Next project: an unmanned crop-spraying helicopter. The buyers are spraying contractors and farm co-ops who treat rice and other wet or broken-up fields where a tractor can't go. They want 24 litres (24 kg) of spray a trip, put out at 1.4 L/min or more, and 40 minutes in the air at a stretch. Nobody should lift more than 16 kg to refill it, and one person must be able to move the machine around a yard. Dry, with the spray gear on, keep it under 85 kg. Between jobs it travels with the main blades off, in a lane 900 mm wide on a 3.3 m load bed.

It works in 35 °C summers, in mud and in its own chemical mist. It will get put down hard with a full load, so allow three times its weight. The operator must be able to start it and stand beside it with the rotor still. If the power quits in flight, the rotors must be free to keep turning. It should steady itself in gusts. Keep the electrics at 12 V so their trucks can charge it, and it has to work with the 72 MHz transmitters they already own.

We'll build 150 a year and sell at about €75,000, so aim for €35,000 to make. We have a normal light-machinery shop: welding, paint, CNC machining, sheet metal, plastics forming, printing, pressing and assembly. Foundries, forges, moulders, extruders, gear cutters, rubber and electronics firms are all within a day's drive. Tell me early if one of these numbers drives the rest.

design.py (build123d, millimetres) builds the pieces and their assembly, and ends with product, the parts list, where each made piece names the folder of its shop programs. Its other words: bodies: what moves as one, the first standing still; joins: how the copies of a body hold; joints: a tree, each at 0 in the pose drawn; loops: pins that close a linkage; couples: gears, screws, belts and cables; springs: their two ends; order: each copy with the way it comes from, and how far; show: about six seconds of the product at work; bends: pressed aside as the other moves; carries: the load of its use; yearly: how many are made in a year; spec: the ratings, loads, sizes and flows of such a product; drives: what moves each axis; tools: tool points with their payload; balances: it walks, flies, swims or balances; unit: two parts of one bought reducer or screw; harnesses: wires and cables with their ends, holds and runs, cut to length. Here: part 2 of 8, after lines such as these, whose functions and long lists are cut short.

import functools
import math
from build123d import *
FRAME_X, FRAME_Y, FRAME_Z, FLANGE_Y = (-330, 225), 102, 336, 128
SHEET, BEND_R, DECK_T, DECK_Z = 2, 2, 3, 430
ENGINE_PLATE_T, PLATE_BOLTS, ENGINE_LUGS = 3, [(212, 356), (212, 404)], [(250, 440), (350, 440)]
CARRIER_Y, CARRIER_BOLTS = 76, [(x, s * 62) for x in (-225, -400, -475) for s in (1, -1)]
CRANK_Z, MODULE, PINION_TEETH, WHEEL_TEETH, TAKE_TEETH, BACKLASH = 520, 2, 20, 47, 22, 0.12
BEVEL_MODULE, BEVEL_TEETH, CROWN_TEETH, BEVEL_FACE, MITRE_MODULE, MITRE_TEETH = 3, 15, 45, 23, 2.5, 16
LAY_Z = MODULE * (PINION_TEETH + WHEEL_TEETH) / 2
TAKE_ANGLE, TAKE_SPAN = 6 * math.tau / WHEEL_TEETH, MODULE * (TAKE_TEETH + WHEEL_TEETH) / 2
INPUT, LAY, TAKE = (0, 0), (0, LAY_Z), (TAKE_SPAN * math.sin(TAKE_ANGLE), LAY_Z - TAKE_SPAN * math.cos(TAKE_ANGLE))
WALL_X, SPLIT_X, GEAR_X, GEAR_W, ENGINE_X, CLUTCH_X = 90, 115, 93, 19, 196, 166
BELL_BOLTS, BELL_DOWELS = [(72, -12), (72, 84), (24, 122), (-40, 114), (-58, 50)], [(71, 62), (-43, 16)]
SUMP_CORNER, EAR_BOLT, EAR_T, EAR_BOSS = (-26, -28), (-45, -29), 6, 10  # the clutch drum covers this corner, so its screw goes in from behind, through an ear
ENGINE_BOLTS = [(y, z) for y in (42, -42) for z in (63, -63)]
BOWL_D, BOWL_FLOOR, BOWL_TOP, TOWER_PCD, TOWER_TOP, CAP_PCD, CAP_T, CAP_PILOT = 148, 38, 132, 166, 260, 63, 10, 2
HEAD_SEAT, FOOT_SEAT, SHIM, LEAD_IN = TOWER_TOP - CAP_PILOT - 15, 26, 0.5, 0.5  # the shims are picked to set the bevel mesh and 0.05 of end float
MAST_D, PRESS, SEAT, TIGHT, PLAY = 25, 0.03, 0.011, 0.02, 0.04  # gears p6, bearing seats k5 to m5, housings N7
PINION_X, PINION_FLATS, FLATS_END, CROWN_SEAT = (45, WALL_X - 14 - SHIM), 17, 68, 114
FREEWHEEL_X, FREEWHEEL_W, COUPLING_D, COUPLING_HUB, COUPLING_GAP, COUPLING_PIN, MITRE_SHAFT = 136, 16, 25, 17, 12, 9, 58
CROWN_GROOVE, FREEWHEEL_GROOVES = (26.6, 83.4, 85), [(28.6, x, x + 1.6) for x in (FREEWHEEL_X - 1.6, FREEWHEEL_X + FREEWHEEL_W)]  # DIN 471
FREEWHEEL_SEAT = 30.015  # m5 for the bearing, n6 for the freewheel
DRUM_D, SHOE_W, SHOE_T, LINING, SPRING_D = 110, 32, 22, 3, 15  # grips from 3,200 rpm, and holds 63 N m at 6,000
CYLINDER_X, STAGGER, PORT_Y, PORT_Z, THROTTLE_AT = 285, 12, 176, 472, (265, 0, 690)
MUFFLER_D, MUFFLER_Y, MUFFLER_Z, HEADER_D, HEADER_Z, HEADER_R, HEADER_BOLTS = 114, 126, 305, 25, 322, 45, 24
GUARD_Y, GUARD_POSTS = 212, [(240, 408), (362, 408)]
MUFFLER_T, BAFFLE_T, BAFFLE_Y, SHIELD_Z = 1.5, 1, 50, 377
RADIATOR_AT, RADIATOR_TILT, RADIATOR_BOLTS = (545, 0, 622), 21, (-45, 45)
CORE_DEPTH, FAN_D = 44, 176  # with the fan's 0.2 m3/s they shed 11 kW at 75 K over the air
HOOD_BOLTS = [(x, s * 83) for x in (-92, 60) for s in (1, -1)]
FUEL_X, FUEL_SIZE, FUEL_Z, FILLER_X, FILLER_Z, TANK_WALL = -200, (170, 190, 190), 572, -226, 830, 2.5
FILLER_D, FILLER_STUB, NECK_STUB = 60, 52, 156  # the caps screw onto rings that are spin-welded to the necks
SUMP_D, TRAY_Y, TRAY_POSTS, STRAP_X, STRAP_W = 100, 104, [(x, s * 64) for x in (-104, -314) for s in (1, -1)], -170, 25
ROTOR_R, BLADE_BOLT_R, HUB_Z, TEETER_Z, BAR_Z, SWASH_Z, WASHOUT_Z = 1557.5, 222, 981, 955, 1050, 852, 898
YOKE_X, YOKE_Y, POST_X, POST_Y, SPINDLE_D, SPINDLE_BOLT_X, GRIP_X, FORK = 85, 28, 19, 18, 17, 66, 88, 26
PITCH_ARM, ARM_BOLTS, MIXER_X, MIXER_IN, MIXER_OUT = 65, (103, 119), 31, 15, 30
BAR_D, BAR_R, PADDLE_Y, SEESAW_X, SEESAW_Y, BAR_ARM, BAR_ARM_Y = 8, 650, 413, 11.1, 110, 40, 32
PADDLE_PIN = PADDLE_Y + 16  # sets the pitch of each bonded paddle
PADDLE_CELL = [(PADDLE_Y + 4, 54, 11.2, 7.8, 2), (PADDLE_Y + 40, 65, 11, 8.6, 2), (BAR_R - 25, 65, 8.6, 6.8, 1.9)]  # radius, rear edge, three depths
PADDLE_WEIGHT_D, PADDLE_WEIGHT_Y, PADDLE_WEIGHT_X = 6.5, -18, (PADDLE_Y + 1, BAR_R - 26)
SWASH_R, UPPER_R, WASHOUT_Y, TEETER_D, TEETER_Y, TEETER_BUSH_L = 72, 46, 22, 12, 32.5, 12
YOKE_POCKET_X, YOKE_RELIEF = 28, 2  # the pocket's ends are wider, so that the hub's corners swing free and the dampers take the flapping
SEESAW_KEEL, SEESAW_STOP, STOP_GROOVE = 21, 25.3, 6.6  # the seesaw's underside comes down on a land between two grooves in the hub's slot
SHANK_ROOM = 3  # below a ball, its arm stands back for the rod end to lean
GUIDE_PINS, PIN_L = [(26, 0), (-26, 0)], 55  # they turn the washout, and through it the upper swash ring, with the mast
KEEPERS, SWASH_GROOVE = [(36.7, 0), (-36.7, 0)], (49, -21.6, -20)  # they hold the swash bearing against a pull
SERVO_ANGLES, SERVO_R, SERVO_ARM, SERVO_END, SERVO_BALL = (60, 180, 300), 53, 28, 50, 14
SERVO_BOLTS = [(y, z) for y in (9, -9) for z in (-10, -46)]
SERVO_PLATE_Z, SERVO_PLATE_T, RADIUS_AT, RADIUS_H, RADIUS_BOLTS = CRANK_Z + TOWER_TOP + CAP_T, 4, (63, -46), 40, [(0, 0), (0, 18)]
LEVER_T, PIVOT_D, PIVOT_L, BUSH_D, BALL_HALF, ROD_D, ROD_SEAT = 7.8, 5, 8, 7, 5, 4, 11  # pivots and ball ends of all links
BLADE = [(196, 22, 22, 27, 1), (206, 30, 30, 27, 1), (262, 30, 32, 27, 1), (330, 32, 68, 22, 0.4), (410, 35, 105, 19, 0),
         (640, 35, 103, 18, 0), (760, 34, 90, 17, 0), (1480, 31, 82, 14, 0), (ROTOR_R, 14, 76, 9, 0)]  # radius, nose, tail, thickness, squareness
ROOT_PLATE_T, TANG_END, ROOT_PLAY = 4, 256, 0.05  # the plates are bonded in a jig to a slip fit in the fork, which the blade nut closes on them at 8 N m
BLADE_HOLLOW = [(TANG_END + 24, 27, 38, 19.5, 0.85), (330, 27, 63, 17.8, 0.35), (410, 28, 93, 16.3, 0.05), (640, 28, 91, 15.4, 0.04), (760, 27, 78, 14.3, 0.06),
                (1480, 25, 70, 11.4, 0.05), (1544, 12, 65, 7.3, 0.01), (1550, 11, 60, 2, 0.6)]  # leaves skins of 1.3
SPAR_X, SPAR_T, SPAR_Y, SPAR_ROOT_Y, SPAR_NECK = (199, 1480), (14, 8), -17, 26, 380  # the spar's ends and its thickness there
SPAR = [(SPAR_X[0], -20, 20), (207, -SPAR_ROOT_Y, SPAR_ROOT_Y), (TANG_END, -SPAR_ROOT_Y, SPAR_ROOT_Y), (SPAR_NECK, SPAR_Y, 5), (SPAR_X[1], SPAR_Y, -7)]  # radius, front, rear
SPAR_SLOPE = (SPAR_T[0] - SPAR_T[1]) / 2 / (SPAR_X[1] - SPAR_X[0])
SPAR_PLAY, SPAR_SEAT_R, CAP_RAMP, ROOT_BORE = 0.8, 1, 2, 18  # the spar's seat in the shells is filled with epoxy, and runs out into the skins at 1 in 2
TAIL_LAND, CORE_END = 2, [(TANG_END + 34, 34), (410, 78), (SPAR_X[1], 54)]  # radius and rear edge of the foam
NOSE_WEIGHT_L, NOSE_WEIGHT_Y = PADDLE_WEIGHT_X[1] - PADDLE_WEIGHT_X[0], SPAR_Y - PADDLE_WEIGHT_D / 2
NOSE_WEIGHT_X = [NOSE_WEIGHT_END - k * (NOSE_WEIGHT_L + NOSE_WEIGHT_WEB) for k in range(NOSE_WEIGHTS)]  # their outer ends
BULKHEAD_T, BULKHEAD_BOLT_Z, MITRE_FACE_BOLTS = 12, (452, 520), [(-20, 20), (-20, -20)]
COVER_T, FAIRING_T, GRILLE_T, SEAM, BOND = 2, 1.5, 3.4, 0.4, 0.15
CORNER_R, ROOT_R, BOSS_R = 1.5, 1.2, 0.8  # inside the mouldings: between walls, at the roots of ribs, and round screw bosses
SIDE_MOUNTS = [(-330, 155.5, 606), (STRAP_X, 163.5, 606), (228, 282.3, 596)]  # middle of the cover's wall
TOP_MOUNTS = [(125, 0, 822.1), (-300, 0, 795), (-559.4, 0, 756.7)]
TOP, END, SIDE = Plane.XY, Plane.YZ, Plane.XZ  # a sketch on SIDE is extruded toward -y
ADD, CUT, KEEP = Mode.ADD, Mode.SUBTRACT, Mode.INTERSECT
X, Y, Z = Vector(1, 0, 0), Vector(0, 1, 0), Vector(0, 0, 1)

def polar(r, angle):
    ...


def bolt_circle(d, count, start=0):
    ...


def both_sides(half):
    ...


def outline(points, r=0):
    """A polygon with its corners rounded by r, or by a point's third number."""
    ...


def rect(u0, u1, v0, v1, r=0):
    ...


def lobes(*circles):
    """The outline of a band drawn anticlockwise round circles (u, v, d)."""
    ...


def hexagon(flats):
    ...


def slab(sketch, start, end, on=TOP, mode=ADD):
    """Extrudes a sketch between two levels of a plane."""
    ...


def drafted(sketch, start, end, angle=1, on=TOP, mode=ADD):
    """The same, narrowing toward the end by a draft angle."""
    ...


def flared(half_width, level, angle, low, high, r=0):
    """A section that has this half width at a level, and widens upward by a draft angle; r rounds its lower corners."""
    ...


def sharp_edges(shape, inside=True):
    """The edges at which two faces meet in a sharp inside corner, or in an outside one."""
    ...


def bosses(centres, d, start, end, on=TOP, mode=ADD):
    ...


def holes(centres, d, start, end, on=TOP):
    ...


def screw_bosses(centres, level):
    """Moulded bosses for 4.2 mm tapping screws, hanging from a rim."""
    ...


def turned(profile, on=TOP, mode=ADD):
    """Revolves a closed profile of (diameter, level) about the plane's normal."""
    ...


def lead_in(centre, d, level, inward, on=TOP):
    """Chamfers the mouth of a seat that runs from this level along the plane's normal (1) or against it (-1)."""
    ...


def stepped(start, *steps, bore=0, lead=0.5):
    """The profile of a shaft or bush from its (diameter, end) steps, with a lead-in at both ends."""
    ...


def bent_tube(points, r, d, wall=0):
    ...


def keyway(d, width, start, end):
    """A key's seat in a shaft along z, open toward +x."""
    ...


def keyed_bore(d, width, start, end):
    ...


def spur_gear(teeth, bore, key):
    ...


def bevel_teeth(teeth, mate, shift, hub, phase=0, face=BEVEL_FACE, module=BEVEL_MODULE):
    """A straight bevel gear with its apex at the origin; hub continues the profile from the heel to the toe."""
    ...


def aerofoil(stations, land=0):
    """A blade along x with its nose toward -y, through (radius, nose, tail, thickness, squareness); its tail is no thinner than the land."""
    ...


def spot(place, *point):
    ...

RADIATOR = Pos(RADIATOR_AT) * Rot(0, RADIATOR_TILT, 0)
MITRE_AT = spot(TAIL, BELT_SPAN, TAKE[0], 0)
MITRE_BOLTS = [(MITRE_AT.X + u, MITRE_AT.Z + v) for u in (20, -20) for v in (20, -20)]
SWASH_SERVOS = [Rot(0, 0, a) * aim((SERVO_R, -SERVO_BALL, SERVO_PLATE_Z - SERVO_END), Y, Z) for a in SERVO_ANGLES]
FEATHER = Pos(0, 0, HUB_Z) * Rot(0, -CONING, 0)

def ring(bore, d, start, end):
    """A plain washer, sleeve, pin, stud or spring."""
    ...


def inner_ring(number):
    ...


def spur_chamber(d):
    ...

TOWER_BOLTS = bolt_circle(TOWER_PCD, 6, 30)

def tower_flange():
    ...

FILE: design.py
def make_clutch_housing(stock=0):
    with BuildPart() as bell:
        slab(spur_chamber(13), SPLIT_X - stock, SPLIT_X + 5, END)
        bosses([INPUT], 132, SPLIT_X - stock, ENGINE_X + stock, END)
        for y, z in ENGINE_BOLTS:
            slab(lobes((0.8 * y, 0.8 * z, 8), (y, z, 15)), SPLIT_X - stock, ENGINE_X + stock, END)
        holes([INPUT], 124, SPLIT_X + 5, ENGINE_X + stock, END)
        bosses([INPUT], 56, SPLIT_X, SPLIT_X + 18.5, END)
        bosses([LAY], 43, SPLIT_X, SPLIT_X + 17, END)
        bosses([TAKE], 40, SPLIT_X, SPLIT_X + 15, END)
        bosses([EAR_BOLT], 10, SPLIT_X, SPLIT_X + EAR_BOSS, END)
        for centre, d, deep in ((INPUT, 47 - TIGHT, 9), (INPUT, 42, 16.5), (LAY, 35 - TIGHT, 11), (TAKE, 28 - TIGHT, 8)):
            holes([centre], d - 2 * stock, SPLIT_X - stock, SPLIT_X + deep - stock, END)
        holes([LAY], 28, SPLIT_X, SPLIT_X + 13, END)
        holes([TAKE], 23, SPLIT_X, SPLIT_X + 11, END)
        holes([INPUT], 34, SPLIT_X, SPLIT_X + 22, END)
        if not stock:
            for centre, d, deep in ((INPUT, 47 - TIGHT, 0), (INPUT, 42, 9), (LAY, 35 - TIGHT, 0), (TAKE, 28 - TIGHT, 0)):
                lead_in(centre, d, SPLIT_X + deep, 1, END)
            holes([INPUT], 125, ENGINE_X - 4, ENGINE_X, END)  # the engine's pilot
            holes(BELL_BOLTS, 5.5, SPLIT_X, SPLIT_X + 5, END)
            holes([EAR_BOLT], 5, SPLIT_X, SPLIT_X + EAR_BOSS, END)
            holes(BELL_DOWELS, 4.03, SPLIT_X, SPLIT_X + 5, END)
            holes(ENGINE_BOLTS, 8, ENGINE_X - 20, ENGINE_X, END)
    return bell.part


def make_mast_tower(stock=0):
    seat, top, pilot, bore = HEAD_SEAT + stock, TOWER_TOP + stock, BOWL_D - 0.15 + 2 * stock, 52 - TIGHT - 2 * stock
    with BuildPart() as tower:
        slab(tower_flange(), BOWL_TOP - stock, BOWL_TOP + 6)
        turned([(0, BOWL_TOP - 5), (pilot, BOWL_TOP - 5), (pilot, BOWL_TOP + 1), (BOWL_D - 2, BOWL_TOP + 6),
                (54, 168), (54, 228), (74, 244), (74, top), (0, top)])
        turned([(0, BOWL_TOP - 5), (BOWL_D - 9, BOWL_TOP - 5), (BOWL_D - 9, BOWL_TOP + 3), (46, 166), (46, seat), (bore, seat), (bore, top), (0, top)], mode=CUT)
        if not stock:
            lead_in((0, 0), bore, top, -1)
            holes(TOWER_BOLTS, 6.6, BOWL_TOP, BOWL_TOP + 6)
            holes(bolt_circle(CAP_PCD, 6, 30), 5, TOWER_TOP - 14, TOWER_TOP)
    return tower.part


def oil_plug(head):
    """M10 x 1, on a copper ring."""
    with BuildPart() as plug:
        turned(stepped(-8, (10, 0), (14, head)))
        slab(hexagon(5), head - 5, head, mode=CUT)
    return plug.part


def make_bearing_cap():
    with BuildPart() as cap:
        turned([(40, -CAP_PILOT), (51, -CAP_PILOT), (51.9, 0.5 - CAP_PILOT), (51.9, 0), (73, 0), (74, 0.5), (74, CAP_T - 0.5),
                (73, CAP_T), (28, CAP_T), (28, 8), (40, 8)])
        holes(bolt_circle(CAP_PCD, 6, 30), 5.5, 0, CAP_T)
    return cap.part


def make_mast():
    with BuildPart() as mast:
        turned(stepped(FOOT_SEAT, (20 + SEAT, BOWL_FLOOR), (26, 80), (28 - PLAY, CROWN_GROOVE[1]), CROWN_GROOVE[::2], (28 + PRESS, CROWN_SEAT), (32, HEAD_SEAT),
                       (MAST_D + SEAT, TOWER_TOP + 12), (MAST_D - PLAY, TEETER_Z + 20 - CRANK_Z), lead=1))
        keyway(28, 8, 86, 111)
        holes([(0, TEETER_Z - CRANK_Z)], TEETER_D + PLAY, -20, 20, SIDE)
    return mast.part


def make_layshaft():
    """The bearing's seat runs on under the bevel pinion without a step; two flats drive the pinion."""
    with BuildPart() as shaft:
        turned(stepped(PINION_X[0] + 1, (20 + SEAT, WALL_X), (26, GEAR_X), (20 + PRESS, SPLIT_X), (15 + SEAT, SPLIT_X + 11)))
        for side in (1, -1):
            slab(rect(side * PINION_FLATS / 2, side * 30, 30, FLATS_END + 6, 6), -15, 15, SIDE, CUT)
        holes([(0, 0)], 8, PINION_X[0], PINION_X[0] + 18)
        keyway(20, 6, GEAR_X + 1, GEAR_X + 19)
    return shaft.part


def make_input_shaft():
    with BuildPart() as shaft:
        turned(stepped(WALL_X - 9, (15 + SEAT, WALL_X), (18 + PRESS, GEAR_X + GEAR_W), (34, SPLIT_X), (FREEWHEEL_SEAT, CLUTCH_X - 9)))
        for d, start, end in FREEWHEEL_GROOVES:
            add(ring(d, 32, start, end), mode=CUT)
        keyway(18, 6, GEAR_X, GEAR_X + 18)
        keyway(30, 8, FREEWHEEL_X + 1, FREEWHEEL_X + 15)
    return shaft.part


def make_freewheel_inner_ring():
    with BuildPart() as race:
        add(inner_ring("CSK30"))
        keyed_bore(30, 8, 0, FREEWHEEL_W)
    return race.part


def make_tail_output_shaft():
    with BuildPart() as shaft:
        turned(stepped(48, (12 + SEAT, WALL_X), (15 + PRESS, GEAR_X + GEAR_W), (17, SPLIT_X), (12 + SEAT, SPLIT_X + 8)))
        keyway(15, 5, GEAR_X, GEAR_X + 18)
        holes([(0, 57)], 4, -10, 10, END)
    return shaft.part


def make_input_pinion():
    return spur_gear(PINION_TEETH, 18, 6)


def make_lay_gear():
    return spur_gear(WHEEL_TEETH, 20, 6)


def make_tail_pinion():
    return spur_gear(TAKE_TEETH, 15, 5)


def make_bevel_pinion():
    toe, back = PINION_X
    with BuildPart() as pinion:
        bevel_teeth(BEVEL_TEETH, CROWN_TEETH, 0.3, [(28, back), (0, back), (0, toe), (25, toe)])
        slab(Face(Wire.make_circle(10)) & rect(-PINION_FLATS / 2, PINION_FLATS / 2, -12, 12), toe, back, mode=CUT)
        holes([(0, 0)], 20, FLATS_END - 0.5, back)
    return pinion.part


def make_crown_wheel():
    back = CROWN_SEAT - SHIM - LAY_Z
    with BuildPart() as wheel:
        bevel_teeth(CROWN_TEETH, BEVEL_TEETH, -0.3, [(80, 31), (46, 34), (46, back), (0, back), (0, 18), (46, 18), (52, 24), (82, 24)])
        keyed_bore(28, 8, 10, back)
    return wheel.part


def make_clutch_drum():
    back = FREEWHEEL_X - CLUTCH_X
    with BuildPart() as drum:
        turned([(63, back), (73, back), (74, back + 0.5), (74, -6), (DRUM_D + 4, -6), (DRUM_D + 6, -5), (DRUM_D + 6, SHOE_T + 2), (DRUM_D + 1, SHOE_T + 2),
                (DRUM_D, SHOE_T + 1.5), (DRUM_D, -2), (56, -2), (56, back + FREEWHEEL_W), (62 - PRESS, back + FREEWHEEL_W), (62 - PRESS, back + LEAD_IN)])
    return drum.part


def make_clutch_hub():
    with BuildPart() as hub:
        bosses([(0, 0)], 80, 0, SHOE_T)
        for angle in (60, 180, 300):
            slab(rect(19, 60, -SHOE_W / 2 - 0.1, SHOE_W / 2 + 0.1, 4.5), 0, SHOE_T, TOP.rotated((0, 0, angle)), CUT)
            holes([(0, SHOE_T / 2)], 6, 5, 19, Plane(Rot(0, 0, angle) * END.location))
        keyed_bore(20, 6, 0, SHOE_T)
    return hub.part


def make_clutch_shoe():
    with BuildPart() as shoe:
        slab(rect(20, 70, -SHOE_W / 2, SHOE_W / 2, 5), 0, SHOE_T)
        bosses([(0, 0)], DRUM_D - 2 * LINING, 0, SHOE_T, mode=KEEP)
        holes([(0, SHOE_T / 2)], 8.2, 20, 60, END)
        holes([(0, SHOE_T / 2)], SPRING_D + 1, 24, 60, END)  # spring pocket
    return shoe.part


def make_clutch_lining():
    with BuildPart() as lining:
        add(ring(DRUM_D - 2 * LINING, DRUM_D, 0, SHOE_T))
        slab(rect(20, 70, -SHOE_W / 2, SHOE_W / 2), 0, SHOE_T, mode=KEEP)
        holes([(0, SHOE_T / 2)], SPRING_D + 1, 24, 60, END)
    return lining.part


def make_shoe_bolt():
    with BuildPart() as bolt:
        turned(stepped(-8, (6, 0), (8, 25), (13, 30.5)))
        slab(hexagon(4), 27.5, 30.5, mode=CUT)
    return bolt.part


DRIVE_SHAFT_X = (MITRE_AT.X + MITRE_SHAFT + COUPLING_GAP, 48 - COUPLING_GAP)


def make_tail_drive_shaft():
    with BuildPart() as shaft:
        bosses([(0, 0)], 12, *DRIVE_SHAFT_X)
        holes([(0, DRIVE_SHAFT_X[0] + COUPLING_PIN), (0, DRIVE_SHAFT_X[1] - COUPLING_PIN)], 4, -10, 10, END)
    return shaft.part


def coupling_jaws(start, end, angles, mode=ADD):
    jaw = Face(Wire.make_circle(COUPLING_D / 2), [Wire.make_circle(6.5)]) & outline([(0, 0), polar(COUPLING_D, -22), polar(COUPLING_D, 22)])
    for angle in angles:
        slab(jaw, start, end, TOP.rotated((0, 0, angle)), mode)


def make_shaft_coupling():
    """One hub of a jaw coupling, which takes 0.9 degrees of misalignment and 1 mm of length."""
    face = COUPLING_GAP / 2
    with BuildPart() as hub:
        add(ring(12.02, COUPLING_D, face, face + COUPLING_HUB))
        coupling_jaws(1 - face, face, (45, 225))
        holes([(0, face + COUPLING_PIN)], 4, -COUPLING_D, COUPLING_D, END)
    return hub.part


def make_coupling_spider():
    face = COUPLING_GAP / 2 - 1
    with BuildPart() as spider:
        bosses([(0, 0)], COUPLING_D - 1, -face, face)
        coupling_jaws(-face, face, (45, 135, 225, 315), CUT)
    return spider.part


def make_mitre_gearbox():
    with BuildPart() as case:
        slab(rect(-27, 27, -27, 27, 4), TAKE[0] - CARRIER_Y, 27, SIDE)
        bosses([(0, 0)], 36, 27, 36, SIDE)
        bosses([(0, 0)], 36, 27, 29, END)
        slab(rect(-24, 24, -24, 24, 4), -24, 24, SIDE, CUT)
        bosses([(x - MITRE_AT.X, z - MITRE_AT.Z) for x, z in MITRE_BOLTS], 9, -24, -14, SIDE)
        bosses(MITRE_FACE_BOLTS, 8, 17, 27, END)
        holes(MITRE_FACE_BOLTS, 5, 17, 27, END)
        holes([(0, 0)], 12.1, 7, 29, END)
        holes([(0, 0)], 12.1, 7, 36, SIDE)
        holes([(x - MITRE_AT.X, z - MITRE_AT.Z) for x, z in MITRE_BOLTS], 5, TAKE[0] - CARRIER_Y, TAKE[0] - CARRIER_Y + 12, SIDE)
    return case.part


def mitre_gear(phase):
    with BuildPart() as gear:
        bevel_teeth(MITRE_TEETH, MITRE_TEETH, 0, [(0, 25.5), (0, 16)], phase, 8, MITRE_MODULE)
        split(bisect_by=TOP.offset(23.9), keep=Keep.BOTTOM)
    return gear.part


def make_mitre_input():
    with BuildPart() as shaft:
        add(mitre_gear((math.pi / 2 - TAKE_ANGLE) * MITRE_TEETH / math.tau))
        turned(stepped(20, (12, MITRE_SHAFT)))
        holes([(0, MITRE_SHAFT - COUPLING_PIN)], 4, -10, 10, END)
    return shaft.part


def make_mitre_output():
    with BuildPart() as shaft:
        add(Pos(0, 0, TAKE[0]) * Rot(180, 0, 0) * mitre_gear(0.5))
        turned(stepped(-19, (12, TAKE[0] - 20)))
        keyway(12, 4, -16, 4)
    return shaft.part


# Engine and what serves it

def make_engine():
    """Water-cooled opposed twin, 66 x 57, with starter, generator, injectors and water pump."""
    throat = THROTTLE_AT[2] - CRANK_Z
    with BuildPart() as engine:
        turned([(0, ENGINE_X - 3), (124.9, ENGINE_X - 3), (124.9, ENGINE_X), (132, ENGINE_X), (132, 208), (120, 216), (120, 360), (132, 364), (132, 392), (104, 408), (0, 408)], END)
        for y, z in ENGINE_BOLTS:
            slab(lobes((0.7 * y, 0.7 * z, 24), (y, z, 17)), ENGINE_X, ENGINE_X + 10, END)
        slab(rect(232, 368, -31, 31, 10), -112, 0)  # sump
        bosses([(x, z - CRANK_Z) for x, z in ENGINE_LUGS], 20, -FRAME_Y, FRAME_Y, SIDE)
        slab(rect(THROTTLE_AT[0], 312, -30, 30, 6), 0, throat + 28)  # plenum
        bosses([(0, 86)], 54, 312, 396, END)  # starter
        for side in (1, -1):
            x, bank = CYLINDER_X + side * STAGGER, Plane((0, 0, 0), x_dir=X, z_dir=side * Y)
            slab(rect(x - 42, x + 42, -39, 39, 24), 40, 150, bank)
            for y in (78, 96, 114, 132):
                slab(rect(x - 46, x + 46, -42, 42, 22), y, y + 4, bank)
            slab(rect(x - 48, x + 48, -41, 41, 14), 150, 194, bank)  # head
            loft([bank.offset(y) * rect(x - w, x + w, -side * 6 - h, -side * 6 + h, 14) for y, w, h in ((194, 42, 33), (218, 32, 24))])  # rocker cover
            slab(rect(CYLINDER_X - 34, CYLINDER_X + 34, side * PORT_Y - 17, side * PORT_Y + 17, 8), PORT_Z - CRANK_Z, 0)
            holes([(CYLINDER_X, side * PORT_Y)], 22, PORT_Z - CRANK_Z, -15)
            holes([(CYLINDER_X, side * PORT_Y)], 30, PORT_Z - CRANK_Z, PORT_Z - CRANK_Z + 2)
            holes([(CYLINDER_X + s * HEADER_BOLTS, side * PORT_Y) for s in (1, -1)], 6, PORT_Z - CRANK_Z, PORT_Z - CRANK_Z + 15)
            bent_tube([(290, side * 20, 105), (290, side * 170, 105), (290, side * 170, 30)], 45, 30)  # inlet runner
            bosses([(290, side * 110)], 16, 105, 142)  # injector
        for y in (-FRAME_Y, FRAME_Y - 20):
            holes([(x, z - CRANK_Z) for x, z in ENGINE_LUGS], 8, y, y + 20, SIDE)
        bosses([(0, -85)], 16, 360, 392, END)  # water inlet
        bosses([(0, 134)], 16, 300, 336, END)  # water outlet
        holes(ENGINE_BOLTS, 9, ENGINE_X, ENGINE_X + 10, END)
        holes([(0, 0)], 25.1, ENGINE_X - 3, 370, END)
        holes([(0, throat)], 32, THROTTLE_AT[0], 300, END)
        holes([(s * 20, throat + s * 20) for s in (1, -1)], 5, THROTTLE_AT[0], THROTTLE_AT[0] + 14, END)
        x, _, z = SIDE_MOUNTS[2]
        slab(rect(x - 8, x + 8, 40, z - CRANK_Z + 8, 4), -30, 30, SIDE)  # lug for the cover pillars
        holes([(x, z - CRANK_Z)], 8, -30, 30, SIDE)
    return engine.part


def make_crankshaft():
    with BuildPart() as shaft:
        turned(stepped(CLUTCH_X + 0.5, (20 - SEAT, CLUTCH_X + SHOE_T), (25, 370)))  # h6: the keyed hub slides on, and its bolt clamps it to the shoulder
        keyway(20, 6, CLUTCH_X + 2, CLUTCH_X + 20)
        holes([(0, 0)], 8, CLUTCH_X, CLUTCH_X + 22)
    return shaft.part


THROTTLE_L, THROTTLE_BOLTS = 46, [(20, 20), (-20, -20)]


def make_throttle_body():
    with BuildPart() as body:
        slab(rect(-26, 26, -26, 26, 6), -THROTTLE_L, 0, END)
        slab(rect(-42, -4, -22, 22, 5), 26, 66, SIDE)  # its servo
        holes([(0, 0)], 32, -THROTTLE_L, 0, END)
        holes(THROTTLE_BOLTS, 5.5, -THROTTLE_L, 0, END)
        holes([(-THROTTLE_L / 2, 0)], 6.1, -24, 40, SIDE)
    return body.part


def make_throttle_valve():
    with BuildPart() as valve:
        bosses([(0, 0)], 6, -24, 40, SIDE)
        Cylinder(15.7, 1.2, rotation=(0, 45, 0))
    return valve.part


CLEANER, CLEANER_BOLTS = (-108, 0, -91, 91), [(x, s * 97) for x in (-101, -7) for s in (1, -1)]
CLEANER_RIM = rect(*CLEANER[:2], -103, 103, 6)
CLEANER_LOW, CLEANER_TOP, LID_Z, FILTER_X = -32, 70, 72, -58
CLEANER_AT = Vector(THROTTLE_AT) - X * THROTTLE_L


def cleaner_ports():
    """The side holes, each with the way that its core pin draws."""
    x0, _, y0, y1 = CLEANER
    ports = [(32, (-8, 0, 0), X, 20), *((5.5, (-3, y, z), X, 15) for y, z in THROTTLE_BOLTS)]
    ports += [(12, (-3, y, z), -X, 10 - x0) for y, z in THROTTLE_BOLTS]  # key holes on the dirty side
    ports += [(30, (-82, y1 - 8, 20), Y, 20), (30, (-82, y0 + 8, 20), -Y, 20)]  # inlets
    return [(Solid.make_cylinder(d / 2, length, Plane(start, z_dir=out)), out) for d, start, out, length in ports]


def make_air_cleaner_case():
    x0, x1, y0, y1 = CLEANER
    with BuildPart() as room:
        drafted(rect(x0 + 2, x1 - 2.8, y0 + 2, y1 - 2, 6), CLEANER_TOP, CLEANER_LOW + 2, 0.6)
        fillet(room.edges().group_by(Axis.Z)[0], CORNER_R)
    with BuildPart() as frames:  # the filter slides between them
        for x in (FILTER_X - 1, FILTER_X + 21):
            slab(Pos(x, 0) * flared(0.6, CLEANER_TOP, -0.6, CLEANER_LOW, CLEANER_TOP), y0, y1, SIDE)
        slab(flared(y1 - 10, CLEANER_TOP, 1, CLEANER_LOW + 5, CLEANER_TOP, 3), x0, x1, END, CUT)
    with BuildPart() as case:
        drafted(rect(*CLEANER, 8), CLEANER_TOP, CLEANER_LOW, 0.6)
        fillet(case.edges().group_by(Axis.Z)[0], CORNER_R + 2)
        slab(CLEANER_RIM, CLEANER_TOP - 2.5, CLEANER_TOP)
        screw_bosses(CLEANER_BOLTS, CLEANER_TOP)
        fillet(sharp_edges(case.part), BOSS_R)
        add(room.part - frames.part, mode=CUT)
        fillet(sharp_edges(case.part), ROOT_R)
        slab(rect(-30, 30, -29, 30, 8), -2, 0, END)  # seat for the throttle body
        add([port for port, _ in cleaner_ports()], mode=CUT)
    return case.part


def make_air_cleaner_lid():
    with BuildPart() as lid:
        slab(CLEANER_RIM, 0, 3)
        holes(CLEANER_BOLTS, 4.5, 0, 3)
        holes([(TOP_MOUNTS[0][0] - CLEANER_AT.X, 0)], 5.5, 0, 3)
    return lid.part


def make_lid_gasket():
    """Closed-cell foam, squeezed from 3 to the 2 of the spacers."""
    with BuildPart() as gasket:
        slab(rect(CLEANER[0] - 2, CLEANER[1] + 2, -105, 105, 6), 0, 3)
        slab(rect(CLEANER[0] + 6, CLEANER[1] - 6, CLEANER[2] + 6, CLEANER[3] - 6, 4), 0, 3, mode=CUT)
        holes(CLEANER_BOLTS, 8.2, 0, 3)
    return gasket.part


def make_air_filter():
    with BuildPart() as foam:
        slab(flared(CLEANER[3] - 1.5, CLEANER_TOP, 0.6, CLEANER_LOW + 2, LID_Z + 1), 0, 20)
    return foam.part


def make_radiator():
    back = 12 - CORE_DEPTH
    with BuildPart() as radiator:
        slab(rect(-112, 112, -94, 94), -12, 12)
        slab(rect(-107, 107, -94, 94), back, 0)
        with GridLocations(0, 8, 1, 19), Locations((0, 0, 12)):
            Box(216, 4, 4, mode=CUT)  # between the tubes
        for x in (-134, 110):
            slab(rect(x, x + 24, -15, 15, 6), -96, 96, SIDE)  # header tanks
        bosses([(x, 0) for x in RADIATOR_BOLTS], 16, -FRAME_Y, FRAME_Y, SIDE)
        for y in (-FRAME_Y, FRAME_Y - 14):
            holes([(x, 0) for x in RADIATOR_BOLTS], 6, y, y + 14, SIDE)
        holes(HOOD_BOLTS, 5, 0, 12)
        bosses([(122, 0), (-122, 60)], 16, -39, 0)  # spigots
        bosses([(-55, 0)], 20, -152, -130, END)  # filler neck
        bosses([(-152, -55)], 26, -13, 20)
        bosses([(-152, -55)], 36, 20, 30)  # pressure cap
        add(ring(FAN_D, FAN_D + 10, back - 28, back))  # fan shroud
        bosses([(0, 0)], 70, back - 40, back)
        with Locations((0, 0, back - 25)), PolarLocations(61, 5):
            Box(58, 6, 4)
    return radiator.part


HOSE_LOW = [(372, 0, CRANK_Z - 85), (500, 0, CRANK_Z - 85), spot(RADIATOR, 122, 0, -100), spot(RADIATOR, 122, 0, -19)]
HOSE_HIGH = [(316, 0, CRANK_Z + 134), (362, 0, CRANK_Z + 134), (362, 60, CRANK_Z + 124), (372, 60, 600), spot(RADIATOR, -122, 60, -95), spot(RADIATOR, -122, 60, -19)]


def coolant_hose(path, r):
    with BuildPart() as hose:
        bent_tube(path, r, 22, 3)
    return hose.part


HEADER_PATH = [(0, 0, 0), (0, 0, HEADER_Z - PORT_Z), (0, 90 - PORT_Y, HEADER_Z - PORT_Z)]
TAIL_PIPE_PATH, TAIL_PIPE_AT = [(0, MUFFLER_Y, 0), (0, -50, 0), (0, -50, -52)], (-30, -10)  # it blows down with the rotor's wash, ahead of legs and tanks


def make_header_pipe():
    with BuildPart() as pipe:
        bent_tube(HEADER_PATH, HEADER_R, HEADER_D, 1.5)
    return pipe.part


def make_header_flange():
    with BuildPart() as flange:
        slab(rect(-32, 32, -17, 17, 8), 0, 5)
        holes([(0, 0)], HEADER_D + 0.2, 0, 5)
        holes([(HEADER_BOLTS, 0), (-HEADER_BOLTS, 0)], 7, 0, 5)
    return flange.part


def make_muffler_shell():
    return ring(MUFFLER_D - 2, MUFFLER_D, -MUFFLER_Y, MUFFLER_Y)


def muffler_plate(d, ports, t=MUFFLER_T):
    with BuildPart() as plate:
        bosses([(0, 0)], d, 0, t)
        for centre, size in ports:
            holes([centre], size, 0, t)
    return plate.part


def make_muffler_end():
    return muffler_plate(MUFFLER_D, [((0, HEADER_Z - MUFFLER_Z), HEADER_D + 0.2)])


def make_muffler_outlet_end():
    return muffler_plate(MUFFLER_D, [((0, HEADER_Z - MUFFLER_Z), HEADER_D + 0.2), (TAIL_PIPE_AT, 22.2)])


def make_muffler_baffle():
    """Each cylinder blows into an end chamber, and through these holes into the middle one, where the tail pipe begins"""
    return muffler_plate(MUFFLER_D - 2.3, [(TAIL_PIPE_AT, 22.2), *((polar(42, angle), 8) for angle in range(-90, 131, 20))], BAFFLE_T)


def make_muffler_stay():
    """Hangs the muffler from the engine plate, so that the header pipes don't carry it"""
    with BuildPart() as stay:
        slab(outline([(228, 416, 6), (246, 335), (326, 335), (380, 416, 6), (356, 416, 6), (312, 372, 10), (276, 372, 10), (246, 416, 6)]), 0, MUFFLER_T)
        holes([(CYLINDER_X, MUFFLER_Z)], MUFFLER_D + 0.1, 0, MUFFLER_T)
        holes(GUARD_POSTS, 6.5, 0, MUFFLER_T)
    return stay.part


def make_heat_shield():
    """Lies between the muffler and the looms"""
    y = FRAME_Y + ENGINE_PLATE_T - 0.05
    with BuildPart() as shield:
        slab(outline(both_sides([(352, y), (256, y), (256, y - 7, 2), (236, y - 7, 6)])), 0, MUFFLER_T)
    return shield.part


def make_tail_pipe():
    with BuildPart() as pipe:
        bent_tube(TAIL_PIPE_PATH, 40, 22, 1.5)
    return pipe.part


def make_muffler_guard():
    with BuildPart() as guard:
        slab(outline([(222, 420, 10), (398, 420, 12), (296, 254, 22), (220, 254, 12), (262, 372, 20), (222, 392, 6)]), 0, SHEET)
        slab(outline([(304, 394), (348, 394), (284, 284), (262, 284)], 9), 0, SHEET, mode=CUT)
        holes(GUARD_POSTS, 5.5, 0, SHEET)
    return guard.part


def fuel_body(inset):
    with BuildPart() as body:
        with Locations((0, 0, FUEL_SIZE[2] / 2)):
            Box(*(size - 2 * inset for size in FUEL_SIZE))
        fillet(body.edges(), 26 - inset)
        bosses([(FILLER_X - FUEL_X, 0)], FILLER_STUB - 2 * inset, 100, FILLER_Z - FUEL_Z + 6 - inset)
        bosses([(0, 0)], SUMP_D - 2 * inset, inset - 12, 20)  # the sump locates it in the tray
        fillet([e for e in body.edges().filter_by(GeomType.CIRCLE) if e.is_closed and round(e.center().Z, 2) in (inset, FUEL_SIZE[2] - inset)], 2 + inset)
        fillet(body.edges().sort_by(Axis.Z)[0], 8 - inset)
    return body.part


FUEL_PUMP_AT = (-20, 52)
FUEL_HEAD = Vector(FUEL_X + FUEL_PUMP_AT[0], FUEL_PUMP_AT[1], FUEL_Z + FUEL_SIZE[2] + 10)


def make_fuel_tank():
    """5.3 litres."""
    with BuildPart() as tank:
        add(fuel_body(0))
        add(fuel_body(TANK_WALL), mode=CUT)
        split(bisect_by=TOP.offset(FILLER_Z - FUEL_Z), keep=Keep.BOTTOM)
        holes([FUEL_PUMP_AT], 30, FUEL_SIZE[2] - 10, FUEL_SIZE[2])
    return tank.part


def make_neck_ring(d, bore, height):
    with BuildPart() as neck:
        turned([(bore, -height), (d, -height), (d, -1), (d - 2, 0), (bore, 0)])
    return neck.part


def make_fuel_cap():
    with BuildPart() as cap:
        turned([(FILLER_D, -16), (86, -16), (86, -2), (80, 4), (0, 4), (0, 0), (FILLER_D, 0)])
        holes(bolt_circle(92, 12), 10, -16, 4)
        turned([(0, 4), (30, 4), (26, 14), (0, 14)])  # breather
    return cap.part


def make_fuel_pump():
    with BuildPart() as pump:
        turned(stepped(-182, (22, -110), (10, -8), (25, -4.8), (24, 2.2), (32, 17)))
    return pump.part


# Swashplate and its servos

def make_servo_plate():
    lugs = [[spot(place, SERVO_END, y, z) for y, z in SERVO_BOLTS] for place in SWASH_SERVOS]
    with BuildPart() as plate:
        bosses([(0, 0)], 96, 0, SERVO_PLATE_T)
        for angle in SERVO_ANGLES:
            slab(outline([(0, 0), (SERVO_R + 16, -12, 4), (SERVO_R + 16, -68, 6), (SERVO_R - 20, -68, 6)]), 0, SERVO_PLATE_T, TOP.rotated((0, 0, angle)))
        slab(outline([(0, 0), (56, -54, 4), (72, -54, 4), (72, 18), (0, 18)]), 0, SERVO_PLATE_T)
        holes([(0, 0)], 30, 0, SERVO_PLATE_T)
        holes(bolt_circle(CAP_PCD, 6, 30), 5.5, 0, SERVO_PLATE_T)
        holes([(p.X, p.Y) for servo in lugs for p in servo] + [(RADIUS_AT[0], RADIUS_AT[1] + y) for _, y in RADIUS_BOLTS], 4.5, 0, SERVO_PLATE_T)
    return plate.part


def make_servo_arm():
    with BuildPart() as arm:
        slab(lobes((0, 0, 20), (0, SERVO_ARM, 10)), 0, 5)
        holes([(0, 6), (0, -6)], 3.2, 0, 5)
        holes([(0, SERVO_ARM)], 4, 0, 5)
    return arm.part


def make_radius_post():
    """Its rod keeps the lower ring from turning."""
    with BuildPart() as post:
        slab(outline([(-7, 0), (25, 0), (25, 12, 3), (6, RADIUS_H + 6, 4), (-7, RADIUS_H + 6, 4)]), -4, 4, END)
        holes([(0, RADIUS_H)], 4, -4, 4, END)
        holes(RADIUS_BOLTS, 4, 0, 10)
    return post.part


def make_swash_lower_ring():
    with BuildPart() as plate:
        with BuildSketch(TOP.offset(-23)) as star:
            Circle(37)
            with PolarLocations((SWASH_R - BALL_HALF) / 2, 3, SERVO_ANGLES[0]):
                Rectangle(SWASH_R - BALL_HALF, 12)
            add(rect(0, SWASH_R - BALL_HALF, -6, 6))
            fillet([v for v in star.vertices() if math.hypot(v.X, v.Y) < 38 and abs(v.Y) > 1], 6)
        extrude(amount=10)
        for angle in SERVO_ANGLES:
            slab(rect(SWASH_R - 13, SWASH_R - BALL_HALF, -6, 6), -13, 5, TOP.rotated((0, 0, angle)))
            slab(rect(SWASH_R - BALL_HALF - SHANK_ROOM, SWASH_R, -7, 7), -23, -BALL_HALF, TOP.rotated((0, 0, angle)), CUT)
            holes([(0, 0)], 4, SWASH_R - 13, SWASH_R, Plane(Rot(0, 0, angle) * END.location))
        holes([(0, 0)], 65 - PRESS, -20, -13)
        holes(KEEPERS, 4, -23, -13)
        holes([(0, 0)], 60, -23, -13)
        holes([(0, -18)], 4, SWASH_R - 15, SWASH_R, END)
    return plate.part


def make_swash_upper_ring():
    reach = UPPER_R - BALL_HALF
    with BuildPart() as plate:
        with BuildSketch(TOP.offset(-6)) as star:
            Circle(29)
            Rectangle(2 * reach, 12)
            Rectangle(12, 2 * reach)
            fillet([v for v in star.vertices() if math.hypot(v.X, v.Y) < 30], 6)
        extrude(amount=14)
        bosses([(0, 0)], 54, -13, -6)
        bosses([(0, 0)], 50 + TIGHT, -24, -13)
        add(ring(SWASH_GROOVE[0], 52, *SWASH_GROOVE[1:]), mode=CUT)
        holes([(0, 0)], 42 - PRESS, -8, 8)
        holes([(0, 0)], 39, -24, 8)
        for angle in (0, 90, 180, 270):
            holes([(0, 0)], 4, reach - 8, reach, Plane(Rot(0, 0, angle) * END.location))
    return plate.part


def make_swash_ball():
    with BuildPart() as ball:
        Sphere(17.75)
        Box(40, 40, 20, mode=KEEP)
        Hole(MAST_D / 2)
    return ball.part


def make_swash_ball_seat():
    with BuildPart() as seat:
        Cylinder(21, 16)
        Sphere(17.79, mode=CUT)
    return seat.part


def make_washout_base():
    reach = GUIDE_PINS[0][0] + 6.5
    with BuildPart() as base:
        slab(outline(both_sides([(reach, 6), (10, WASHOUT_Y), (-10, WASHOUT_Y), (-reach, 6)]), 5), -10, 10)
        Hole(MAST_D / 2 + 1.5)
        holes(GUIDE_PINS, BUSH_D, -10, 10)
        holes([(0, 0)], 4, -WASHOUT_Y, WASHOUT_Y, SIDE)
    return base.part


def make_washout_arm():
    """Built on its pivot; z runs outward from the washout base."""
    with BuildPart() as arm:
        slab(rect(-UPPER_R - 6, BAR_ARM + 6, -6.5, 6.5, 6.4), 0.1, 0.1 + LEVER_T)
        bosses([(-UPPER_R, 0)], 10, PIVOT_L / 2 - WASHOUT_Y, 0.1)
        holes([(0, 0)], BUSH_D, 0, PIVOT_L)
        holes([(BAR_ARM, 0)], 4, 0, PIVOT_L)
        holes([(-UPPER_R, 0)], 4, PIVOT_L / 2 - WASHOUT_Y, PIVOT_L / 2 - WASHOUT_Y + 8)
    return arm.part

def make_washout_link():
    length = WASHOUT_Z - SWASH_Z - 20
    with BuildPart() as link:
        slab(outline([(-7, -7, 6), (length, -4.5), (length, 4.5), (-7, 7, 6)]), -LEVER_T / 2, LEVER_T / 2)
        Hole(BUSH_D / 2)
        holes([(0, 0)], 4, length - 9, length, END)
    return link.part


def make_mast_boot():
    """A dust boot: its upper end is bonded on, clear of the bush, and its lower lip runs free of the mast."""
    with BuildPart() as boot:
        folds = [(34 + 7 * (k % 2), 2 + 2 * k) for k in range(7)]
        turned([(26, 0), (34, 0), *folds, (34, 16), (29.5, 16), (29.5, 14.5), *((d - 3, z) for d, z in folds[::-1]), (26, 1.5)])
    return boot.part


# Rotor head

def make_centre_hub():
    """Built about the teeter bolt."""
    bar, slot = BAR_Z - TEETER_Z, POST_X - LEVER_T
    with BuildPart() as hub:
        slab(outline([(-POST_Y, -20), (POST_Y, -20), (POST_Y, bar - 22), (7, bar + 28, 5), (-7, bar + 28, 5), (-POST_Y, bar - 22)]), -POST_X, POST_X, END)
        slab(rect(-slot, slot, bar - SEESAW_STOP, bar + 40), -POST_Y, POST_Y, SIDE, CUT)
        for x in (-slot, slot - STOP_GROOVE):
            slab(rect(x, x + STOP_GROOVE, bar - 30, bar, 3.2), -POST_Y, POST_Y, SIDE, CUT)
        slab(rect(-6, 6, -20, -9), GUIDE_PINS[1][0] - 6, GUIDE_PINS[0][0] + 6, END)  # ears for the guide pins
        holes(GUIDE_PINS, PIVOT_D - TIGHT, -20, -9)
        holes([(0, 0)], MAST_D, -20, 21)
        holes([(0, 0)], TEETER_D + PLAY, -POST_Y, POST_Y, SIDE)
        holes([(0, bar)], BUSH_D, -POST_X, POST_X, END)
    return hub.part


def make_yoke():
    """Built about the teeter bolt; its ends are square to the coned spindles."""
    cone = Pos(0, 0, -TEETER_Z) * FEATHER
    low, high, bolt = spot(cone, YOKE_X, 0, -19), spot(cone, YOKE_X, 0, 19), spot(cone, SPINDLE_BOLT_X, 0, 0)
    half = [(14, -14, 12), (36, low.Z, 20), (low.X, low.Z), (high.X, high.Z)]
    with BuildPart() as yoke:
        slab(outline(half + [(-x, *rest) for x, *rest in half[::-1]]), -YOKE_Y, YOKE_Y, SIDE)
        bosses([(0, 0)], 24, -TEETER_Y + 0.1, TEETER_Y - 0.1, SIDE)
        slab(rect(-YOKE_POCKET_X, YOKE_POCKET_X, -POST_Y - 0.1, POST_Y + 0.1, 6.5), -20, 60, mode=CUT)
        for angle in (0, 180):
            slab(rect(POST_X - 9, YOKE_POCKET_X, -POST_Y - YOKE_RELIEF, POST_Y + YOKE_RELIEF, 6.5), -20, 60, TOP.rotated((0, 0, angle)), CUT)
            slab(rect(31, 50, -POST_Y - 0.1, POST_Y + 0.1, 6.5), -20, 60, TOP.rotated((0, 0, angle)), CUT)
            holes([(0, 0)], SPINDLE_D, 44, YOKE_X + 1, Plane(Rot(0, 0, angle) * cone * END.location))
        holes([(0, 0)], TEETER_D + 2, -TEETER_Y, TEETER_Y, SIDE)
        holes([(bolt.X, bolt.Z), (-bolt.X, bolt.Z)], 8.1, -YOKE_Y, YOKE_Y, SIDE)
    return yoke.part


def fitted_bolt(length):
    """ISO 7379, with a 12 mm shoulder and an M10 thread."""
    with BuildPart() as bolt:
        turned(stepped(-length - 16, (10, -length), (12, 0), (18, 9)))
        slab(hexagon(6), 4, 9, mode=CUT)
    return bolt.part


def make_teeter_damper():
    with BuildPart() as pad:
        slab(rect(-11, 11, -10, 10, 2), 0, 7)
    return pad.part


def make_spindle():
    with BuildPart() as spindle:
        turned(stepped(52, (SPINDLE_D - PLAY, YOKE_X + 1), (SPINDLE_D + SEAT, 149), (22.5, 157)))
        holes([(SPINDLE_BOLT_X, 0)], 8.1, -10, 10, Plane.ZY)
    return spindle.part


def make_spindle_spacer():
    """Its wide face backs the whole thrust race; its nose meets a ball bearing's inner ring only."""
    with BuildPart() as spacer:
        turned([(SPINDLE_D + 0.1, 0), (29, 0), (29, 2.3), (28.6, 2.5), (21, 2.5), (21, 3), (SPINDLE_D + 0.1, 3)])
    return spacer.part


GRIP = [(30 - TIGHT, GRIP_X), (43, GRIP_X), (44, GRIP_X + 0.5), (44, 150), (56, 176), (56, 236), (46, 246), (36, 246), (36, 150), (35 - TIGHT, 149.5),
        (35 - TIGHT, 139), (31, 139), (31, 127), (24, 127), (24, GRIP_X + 7), (30 - TIGHT, GRIP_X + 7)]


def make_blade_grip():
    """Along z, with the blade bolt along y and the pitch arm's flat toward -x."""
    with BuildPart() as grip:
        turned(GRIP)
        slab(rect(-FORK / 2, FORK / 2, 182, 270, 9), -30, 30, END, CUT)
        for side in (1, -1):
            slab(rect(-30, 30, side * 23, side * 30), 150, 250, mode=CUT)
        slab(rect(-30, -20, -20, 20), GRIP_X, 128, mode=CUT)
        holes([(0, BLADE_BOLT_R)], 12.1, -30, 30, SIDE)
        holes([(0, z) for z in ARM_BOLTS], 5, -20, -10, END)
    return grip.part


def make_pitch_arm():
    with BuildPart() as arm:
        slab(outline([(127, -20), (93, -20), (89, -36, 6), (50, -57, 10), (MIXER_X, -PITCH_ARM + 7), (MIXER_X, -PITCH_ARM - 7), (54, -PITCH_ARM - 7, 10),
                      (95, -47, 6), (97, -32), (127, -32)]), -7, 7)
        holes([(x, 0) for x in ARM_BOLTS], 5.5, 20, 32, SIDE)
        holes([(-PITCH_ARM, 0)], 4, MIXER_X, MIXER_X + 8, END)
    return arm.part


def make_mixing_lever():
    with BuildPart() as lever:
        slab(rect(-MIXER_OUT - 5.5, MIXER_IN + 5.5, -6.5, 6.5, 6.4), 0.1, 0.1 + LEVER_T)
        holes([(0, 0)], BUSH_D, 0, PIVOT_L)
        holes([(MIXER_IN, 0), (-MIXER_OUT, 0)], 4, 0, PIVOT_L)
    return lever.part


def make_seesaw():
    half = [(48, -SEESAW_KEEL, 6), (62, -10, 8), (SEESAW_Y, -10), (SEESAW_Y, 10), (BAR_ARM_Y + 12.1, 10), (BAR_ARM_Y + 12.1, -12, 4.5), (20, -12, 4.5), (20, 10)]
    with BuildPart() as seesaw:
        slab(outline(half + [(-y, *rest) for y, *rest in half[::-1]]), -SEESAW_X, SEESAW_X, END)
        holes([(0, 0)], BAR_D + 1, -SEESAW_Y, SEESAW_Y, SIDE)
        for side in (1, -1):
            holes([(0, 0)], 16 - SEAT, SEESAW_Y - 5, SEESAW_Y, Plane((0, 0, 0), z_dir=side * Y))
            holes([(0, 0)], 13, SEESAW_Y - 6, SEESAW_Y, Plane((0, 0, 0), z_dir=side * Y))
        holes([(y, 0) for y in (0, PITCH_ARM + MIXER_OUT, -PITCH_ARM - MIXER_OUT)], 4, -SEESAW_X, SEESAW_X, END)
    return seesaw.part


def make_stabilizer_bar():
    with BuildPart() as bar:
        bosses([(0, 0)], BAR_D, -PADDLE_Y - 24, PADDLE_Y + 24)
        holes([(0, s * z) for z in (BAR_ARM_Y, PADDLE_PIN) for s in (1, -1)], 3, -BAR_D, BAR_D, SIDE)  # arms and paddles are pinned on
    return bar.part


def make_bar_arm():
    with BuildPart() as arm:
        slab(outline([(-12, BAR_ARM_Y - 5), (BAR_ARM - 5, BAR_ARM_Y - 5, 5), (BAR_ARM - 5, BALL_HALF), (BAR_ARM + 5, BALL_HALF),
                      (BAR_ARM + 5, BAR_ARM_Y + 5, 12), (-12, BAR_ARM_Y + 5)]), -7, 7)
        slab(rect(BAR_ARM - 6, BAR_ARM + 6, 0, BALL_HALF + SHANK_ROOM), -7, -BALL_HALF, mode=CUT)
        holes([(0, 0)], BAR_D + 0.05, -50, 0, SIDE)
        holes([(BAR_ARM, 0)], 4, -BALL_HALF - 8, -BALL_HALF, SIDE)
        holes([(0, BAR_ARM_Y)], 3, -7, 7)
    return arm.part


def make_bar_weight():
    with BuildPart() as weight:
        turned(stepped(-22, (16, 0), bore=BAR_D, lead=1))
    return weight.part


def paddle_form():
    return aerofoil([(PADDLE_Y, 25, 60, 5, 0.45), (PADDLE_Y + 0.2, 26, 62, 14, 0.1), (PADDLE_Y + 40, 29, 76, 13.5, 0.1), (BAR_R - 25, 29, 78, 11, 0.15), (BAR_R, 20, 68, 5, 0.45)])


def make_paddle():
    """Hollow behind the bar and weighted at the nose, so that its centre of mass lies within 2 mm of the bar's axis."""
    with BuildPart() as paddle:
        add(paddle_form())
        loft([END.offset(x) * outline(both_sides([(y, depth / 2) for y, depth in zip((7, 30, edge), depths)])) for x, edge, *depths in PADDLE_CELL], ruled=True, mode=CUT)
        holes([(14, 0), (26, 0)], 5, PADDLE_Y, PADDLE_CELL[0][0] + 1, END)  # let the powder out
        holes([(12, 0)], 2, PADDLE_CELL[-1][0] - 1, BAR_R, END)  # drain
        holes([(PADDLE_WEIGHT_Y, 0)], PADDLE_WEIGHT_D + 2 * BOND, PADDLE_Y, PADDLE_WEIGHT_X[1], END)
        holes([(0, 0)], BAR_D + 2 * BOND, PADDLE_Y, PADDLE_Y + 26, END)
        holes([(PADDLE_PIN, 0)], 3, -8, 8)
    return paddle.part


def make_paddle_weight():
    """The nose weight of paddles and main blades."""
    with BuildPart() as weight:
        bosses([(PADDLE_WEIGHT_Y, 0)], PADDLE_WEIGHT_D, *PADDLE_WEIGHT_X, END)
    return weight.part


def spar_half(x):
    """Half the spar's thickness at a radius."""
    return SPAR_T[0] / 2 - SPAR_SLOPE * (x - SPAR_X[0])


def spar_rear(x):
    """The spar's rear edge at a radius beyond the tang."""
    (x0, _, y0), (x1, _, y1) = SPAR[2:4] if x < SPAR_NECK else SPAR[3:]
    return y0 + (y1 - y0) * (x - x0) / (x1 - x0)


def spar_plan():
    return outline([(x, front) for x, front, _ in SPAR] + [(x, rear) for x, _, rear in SPAR[::-1]], 2)


def spar_taper(bond=0):
    return outline(both_sides([(x, spar_half(x) + bond) for x in (BLADE[0][0], ROTOR_R)]))


def make_blade_spar():
    """Glass cloth and epoxy, with the warp along the blade: it takes the pull of the whole blade to the root bush."""
    with BuildPart() as spar:
        slab(spar_plan(), -SPAR_T[0], SPAR_T[0])
        slab(spar_taper(), -40, 40, SIDE, KEEP)
        holes([(BLADE_BOLT_R, 0)], ROOT_BORE, -SPAR_T[0], SPAR_T[0])
    return spar.part


@functools.cache
def blade_hollow():
    """The room behind the spar."""
    with BuildPart() as hollow:
        loft([END.offset(x) * outline(both_sides([*((spar_rear(x) + CAP_RAMP * rise, spar_half(x) + rise) for rise in (-3, 8)), (110, spar_half(x) + 8)]))
              for x in (TANG_END, SPAR_NECK, ROTOR_R)], ruled=True)
        add(aerofoil(BLADE_HOLLOW), mode=KEEP)
    return hollow.part


@functools.cache
def blade_room():
    """All the room between the shells: the spar's seat, the nose weights' pockets and the hollow."""
    r = PADDLE_WEIGHT_D / 2 + BOND
    with BuildPart() as room:
        drafted(Face(spar_plan().outer_wire().offset_2d(SPAR_PLAY)), 0, SPAR_T[0], 2)
        slab(spar_taper(BOND), -40, 40, SIDE, KEEP)
        fillet(room.faces().sort_by(Axis.Z)[-1].edges(), SPAR_SEAT_R)
        mirror(about=TOP)
        for end in NOSE_WEIGHT_X:
            slab(rect(NOSE_WEIGHT_Y - r, SPAR_Y + r, -r, r, PADDLE_WEIGHT_D / 2), end - NOSE_WEIGHT_L - SPAR_PLAY, end, END)
        add(blade_hollow())
    return room.part


def make_blade_core():
    with BuildPart() as core:
        add(blade_hollow())
        slab(outline([*((x, spar_rear(x) + BOND) for x in (SPAR_X[1], SPAR_NECK, CORE_END[0][0])), *CORE_END]), -20, 20, mode=KEEP)
    return core.part
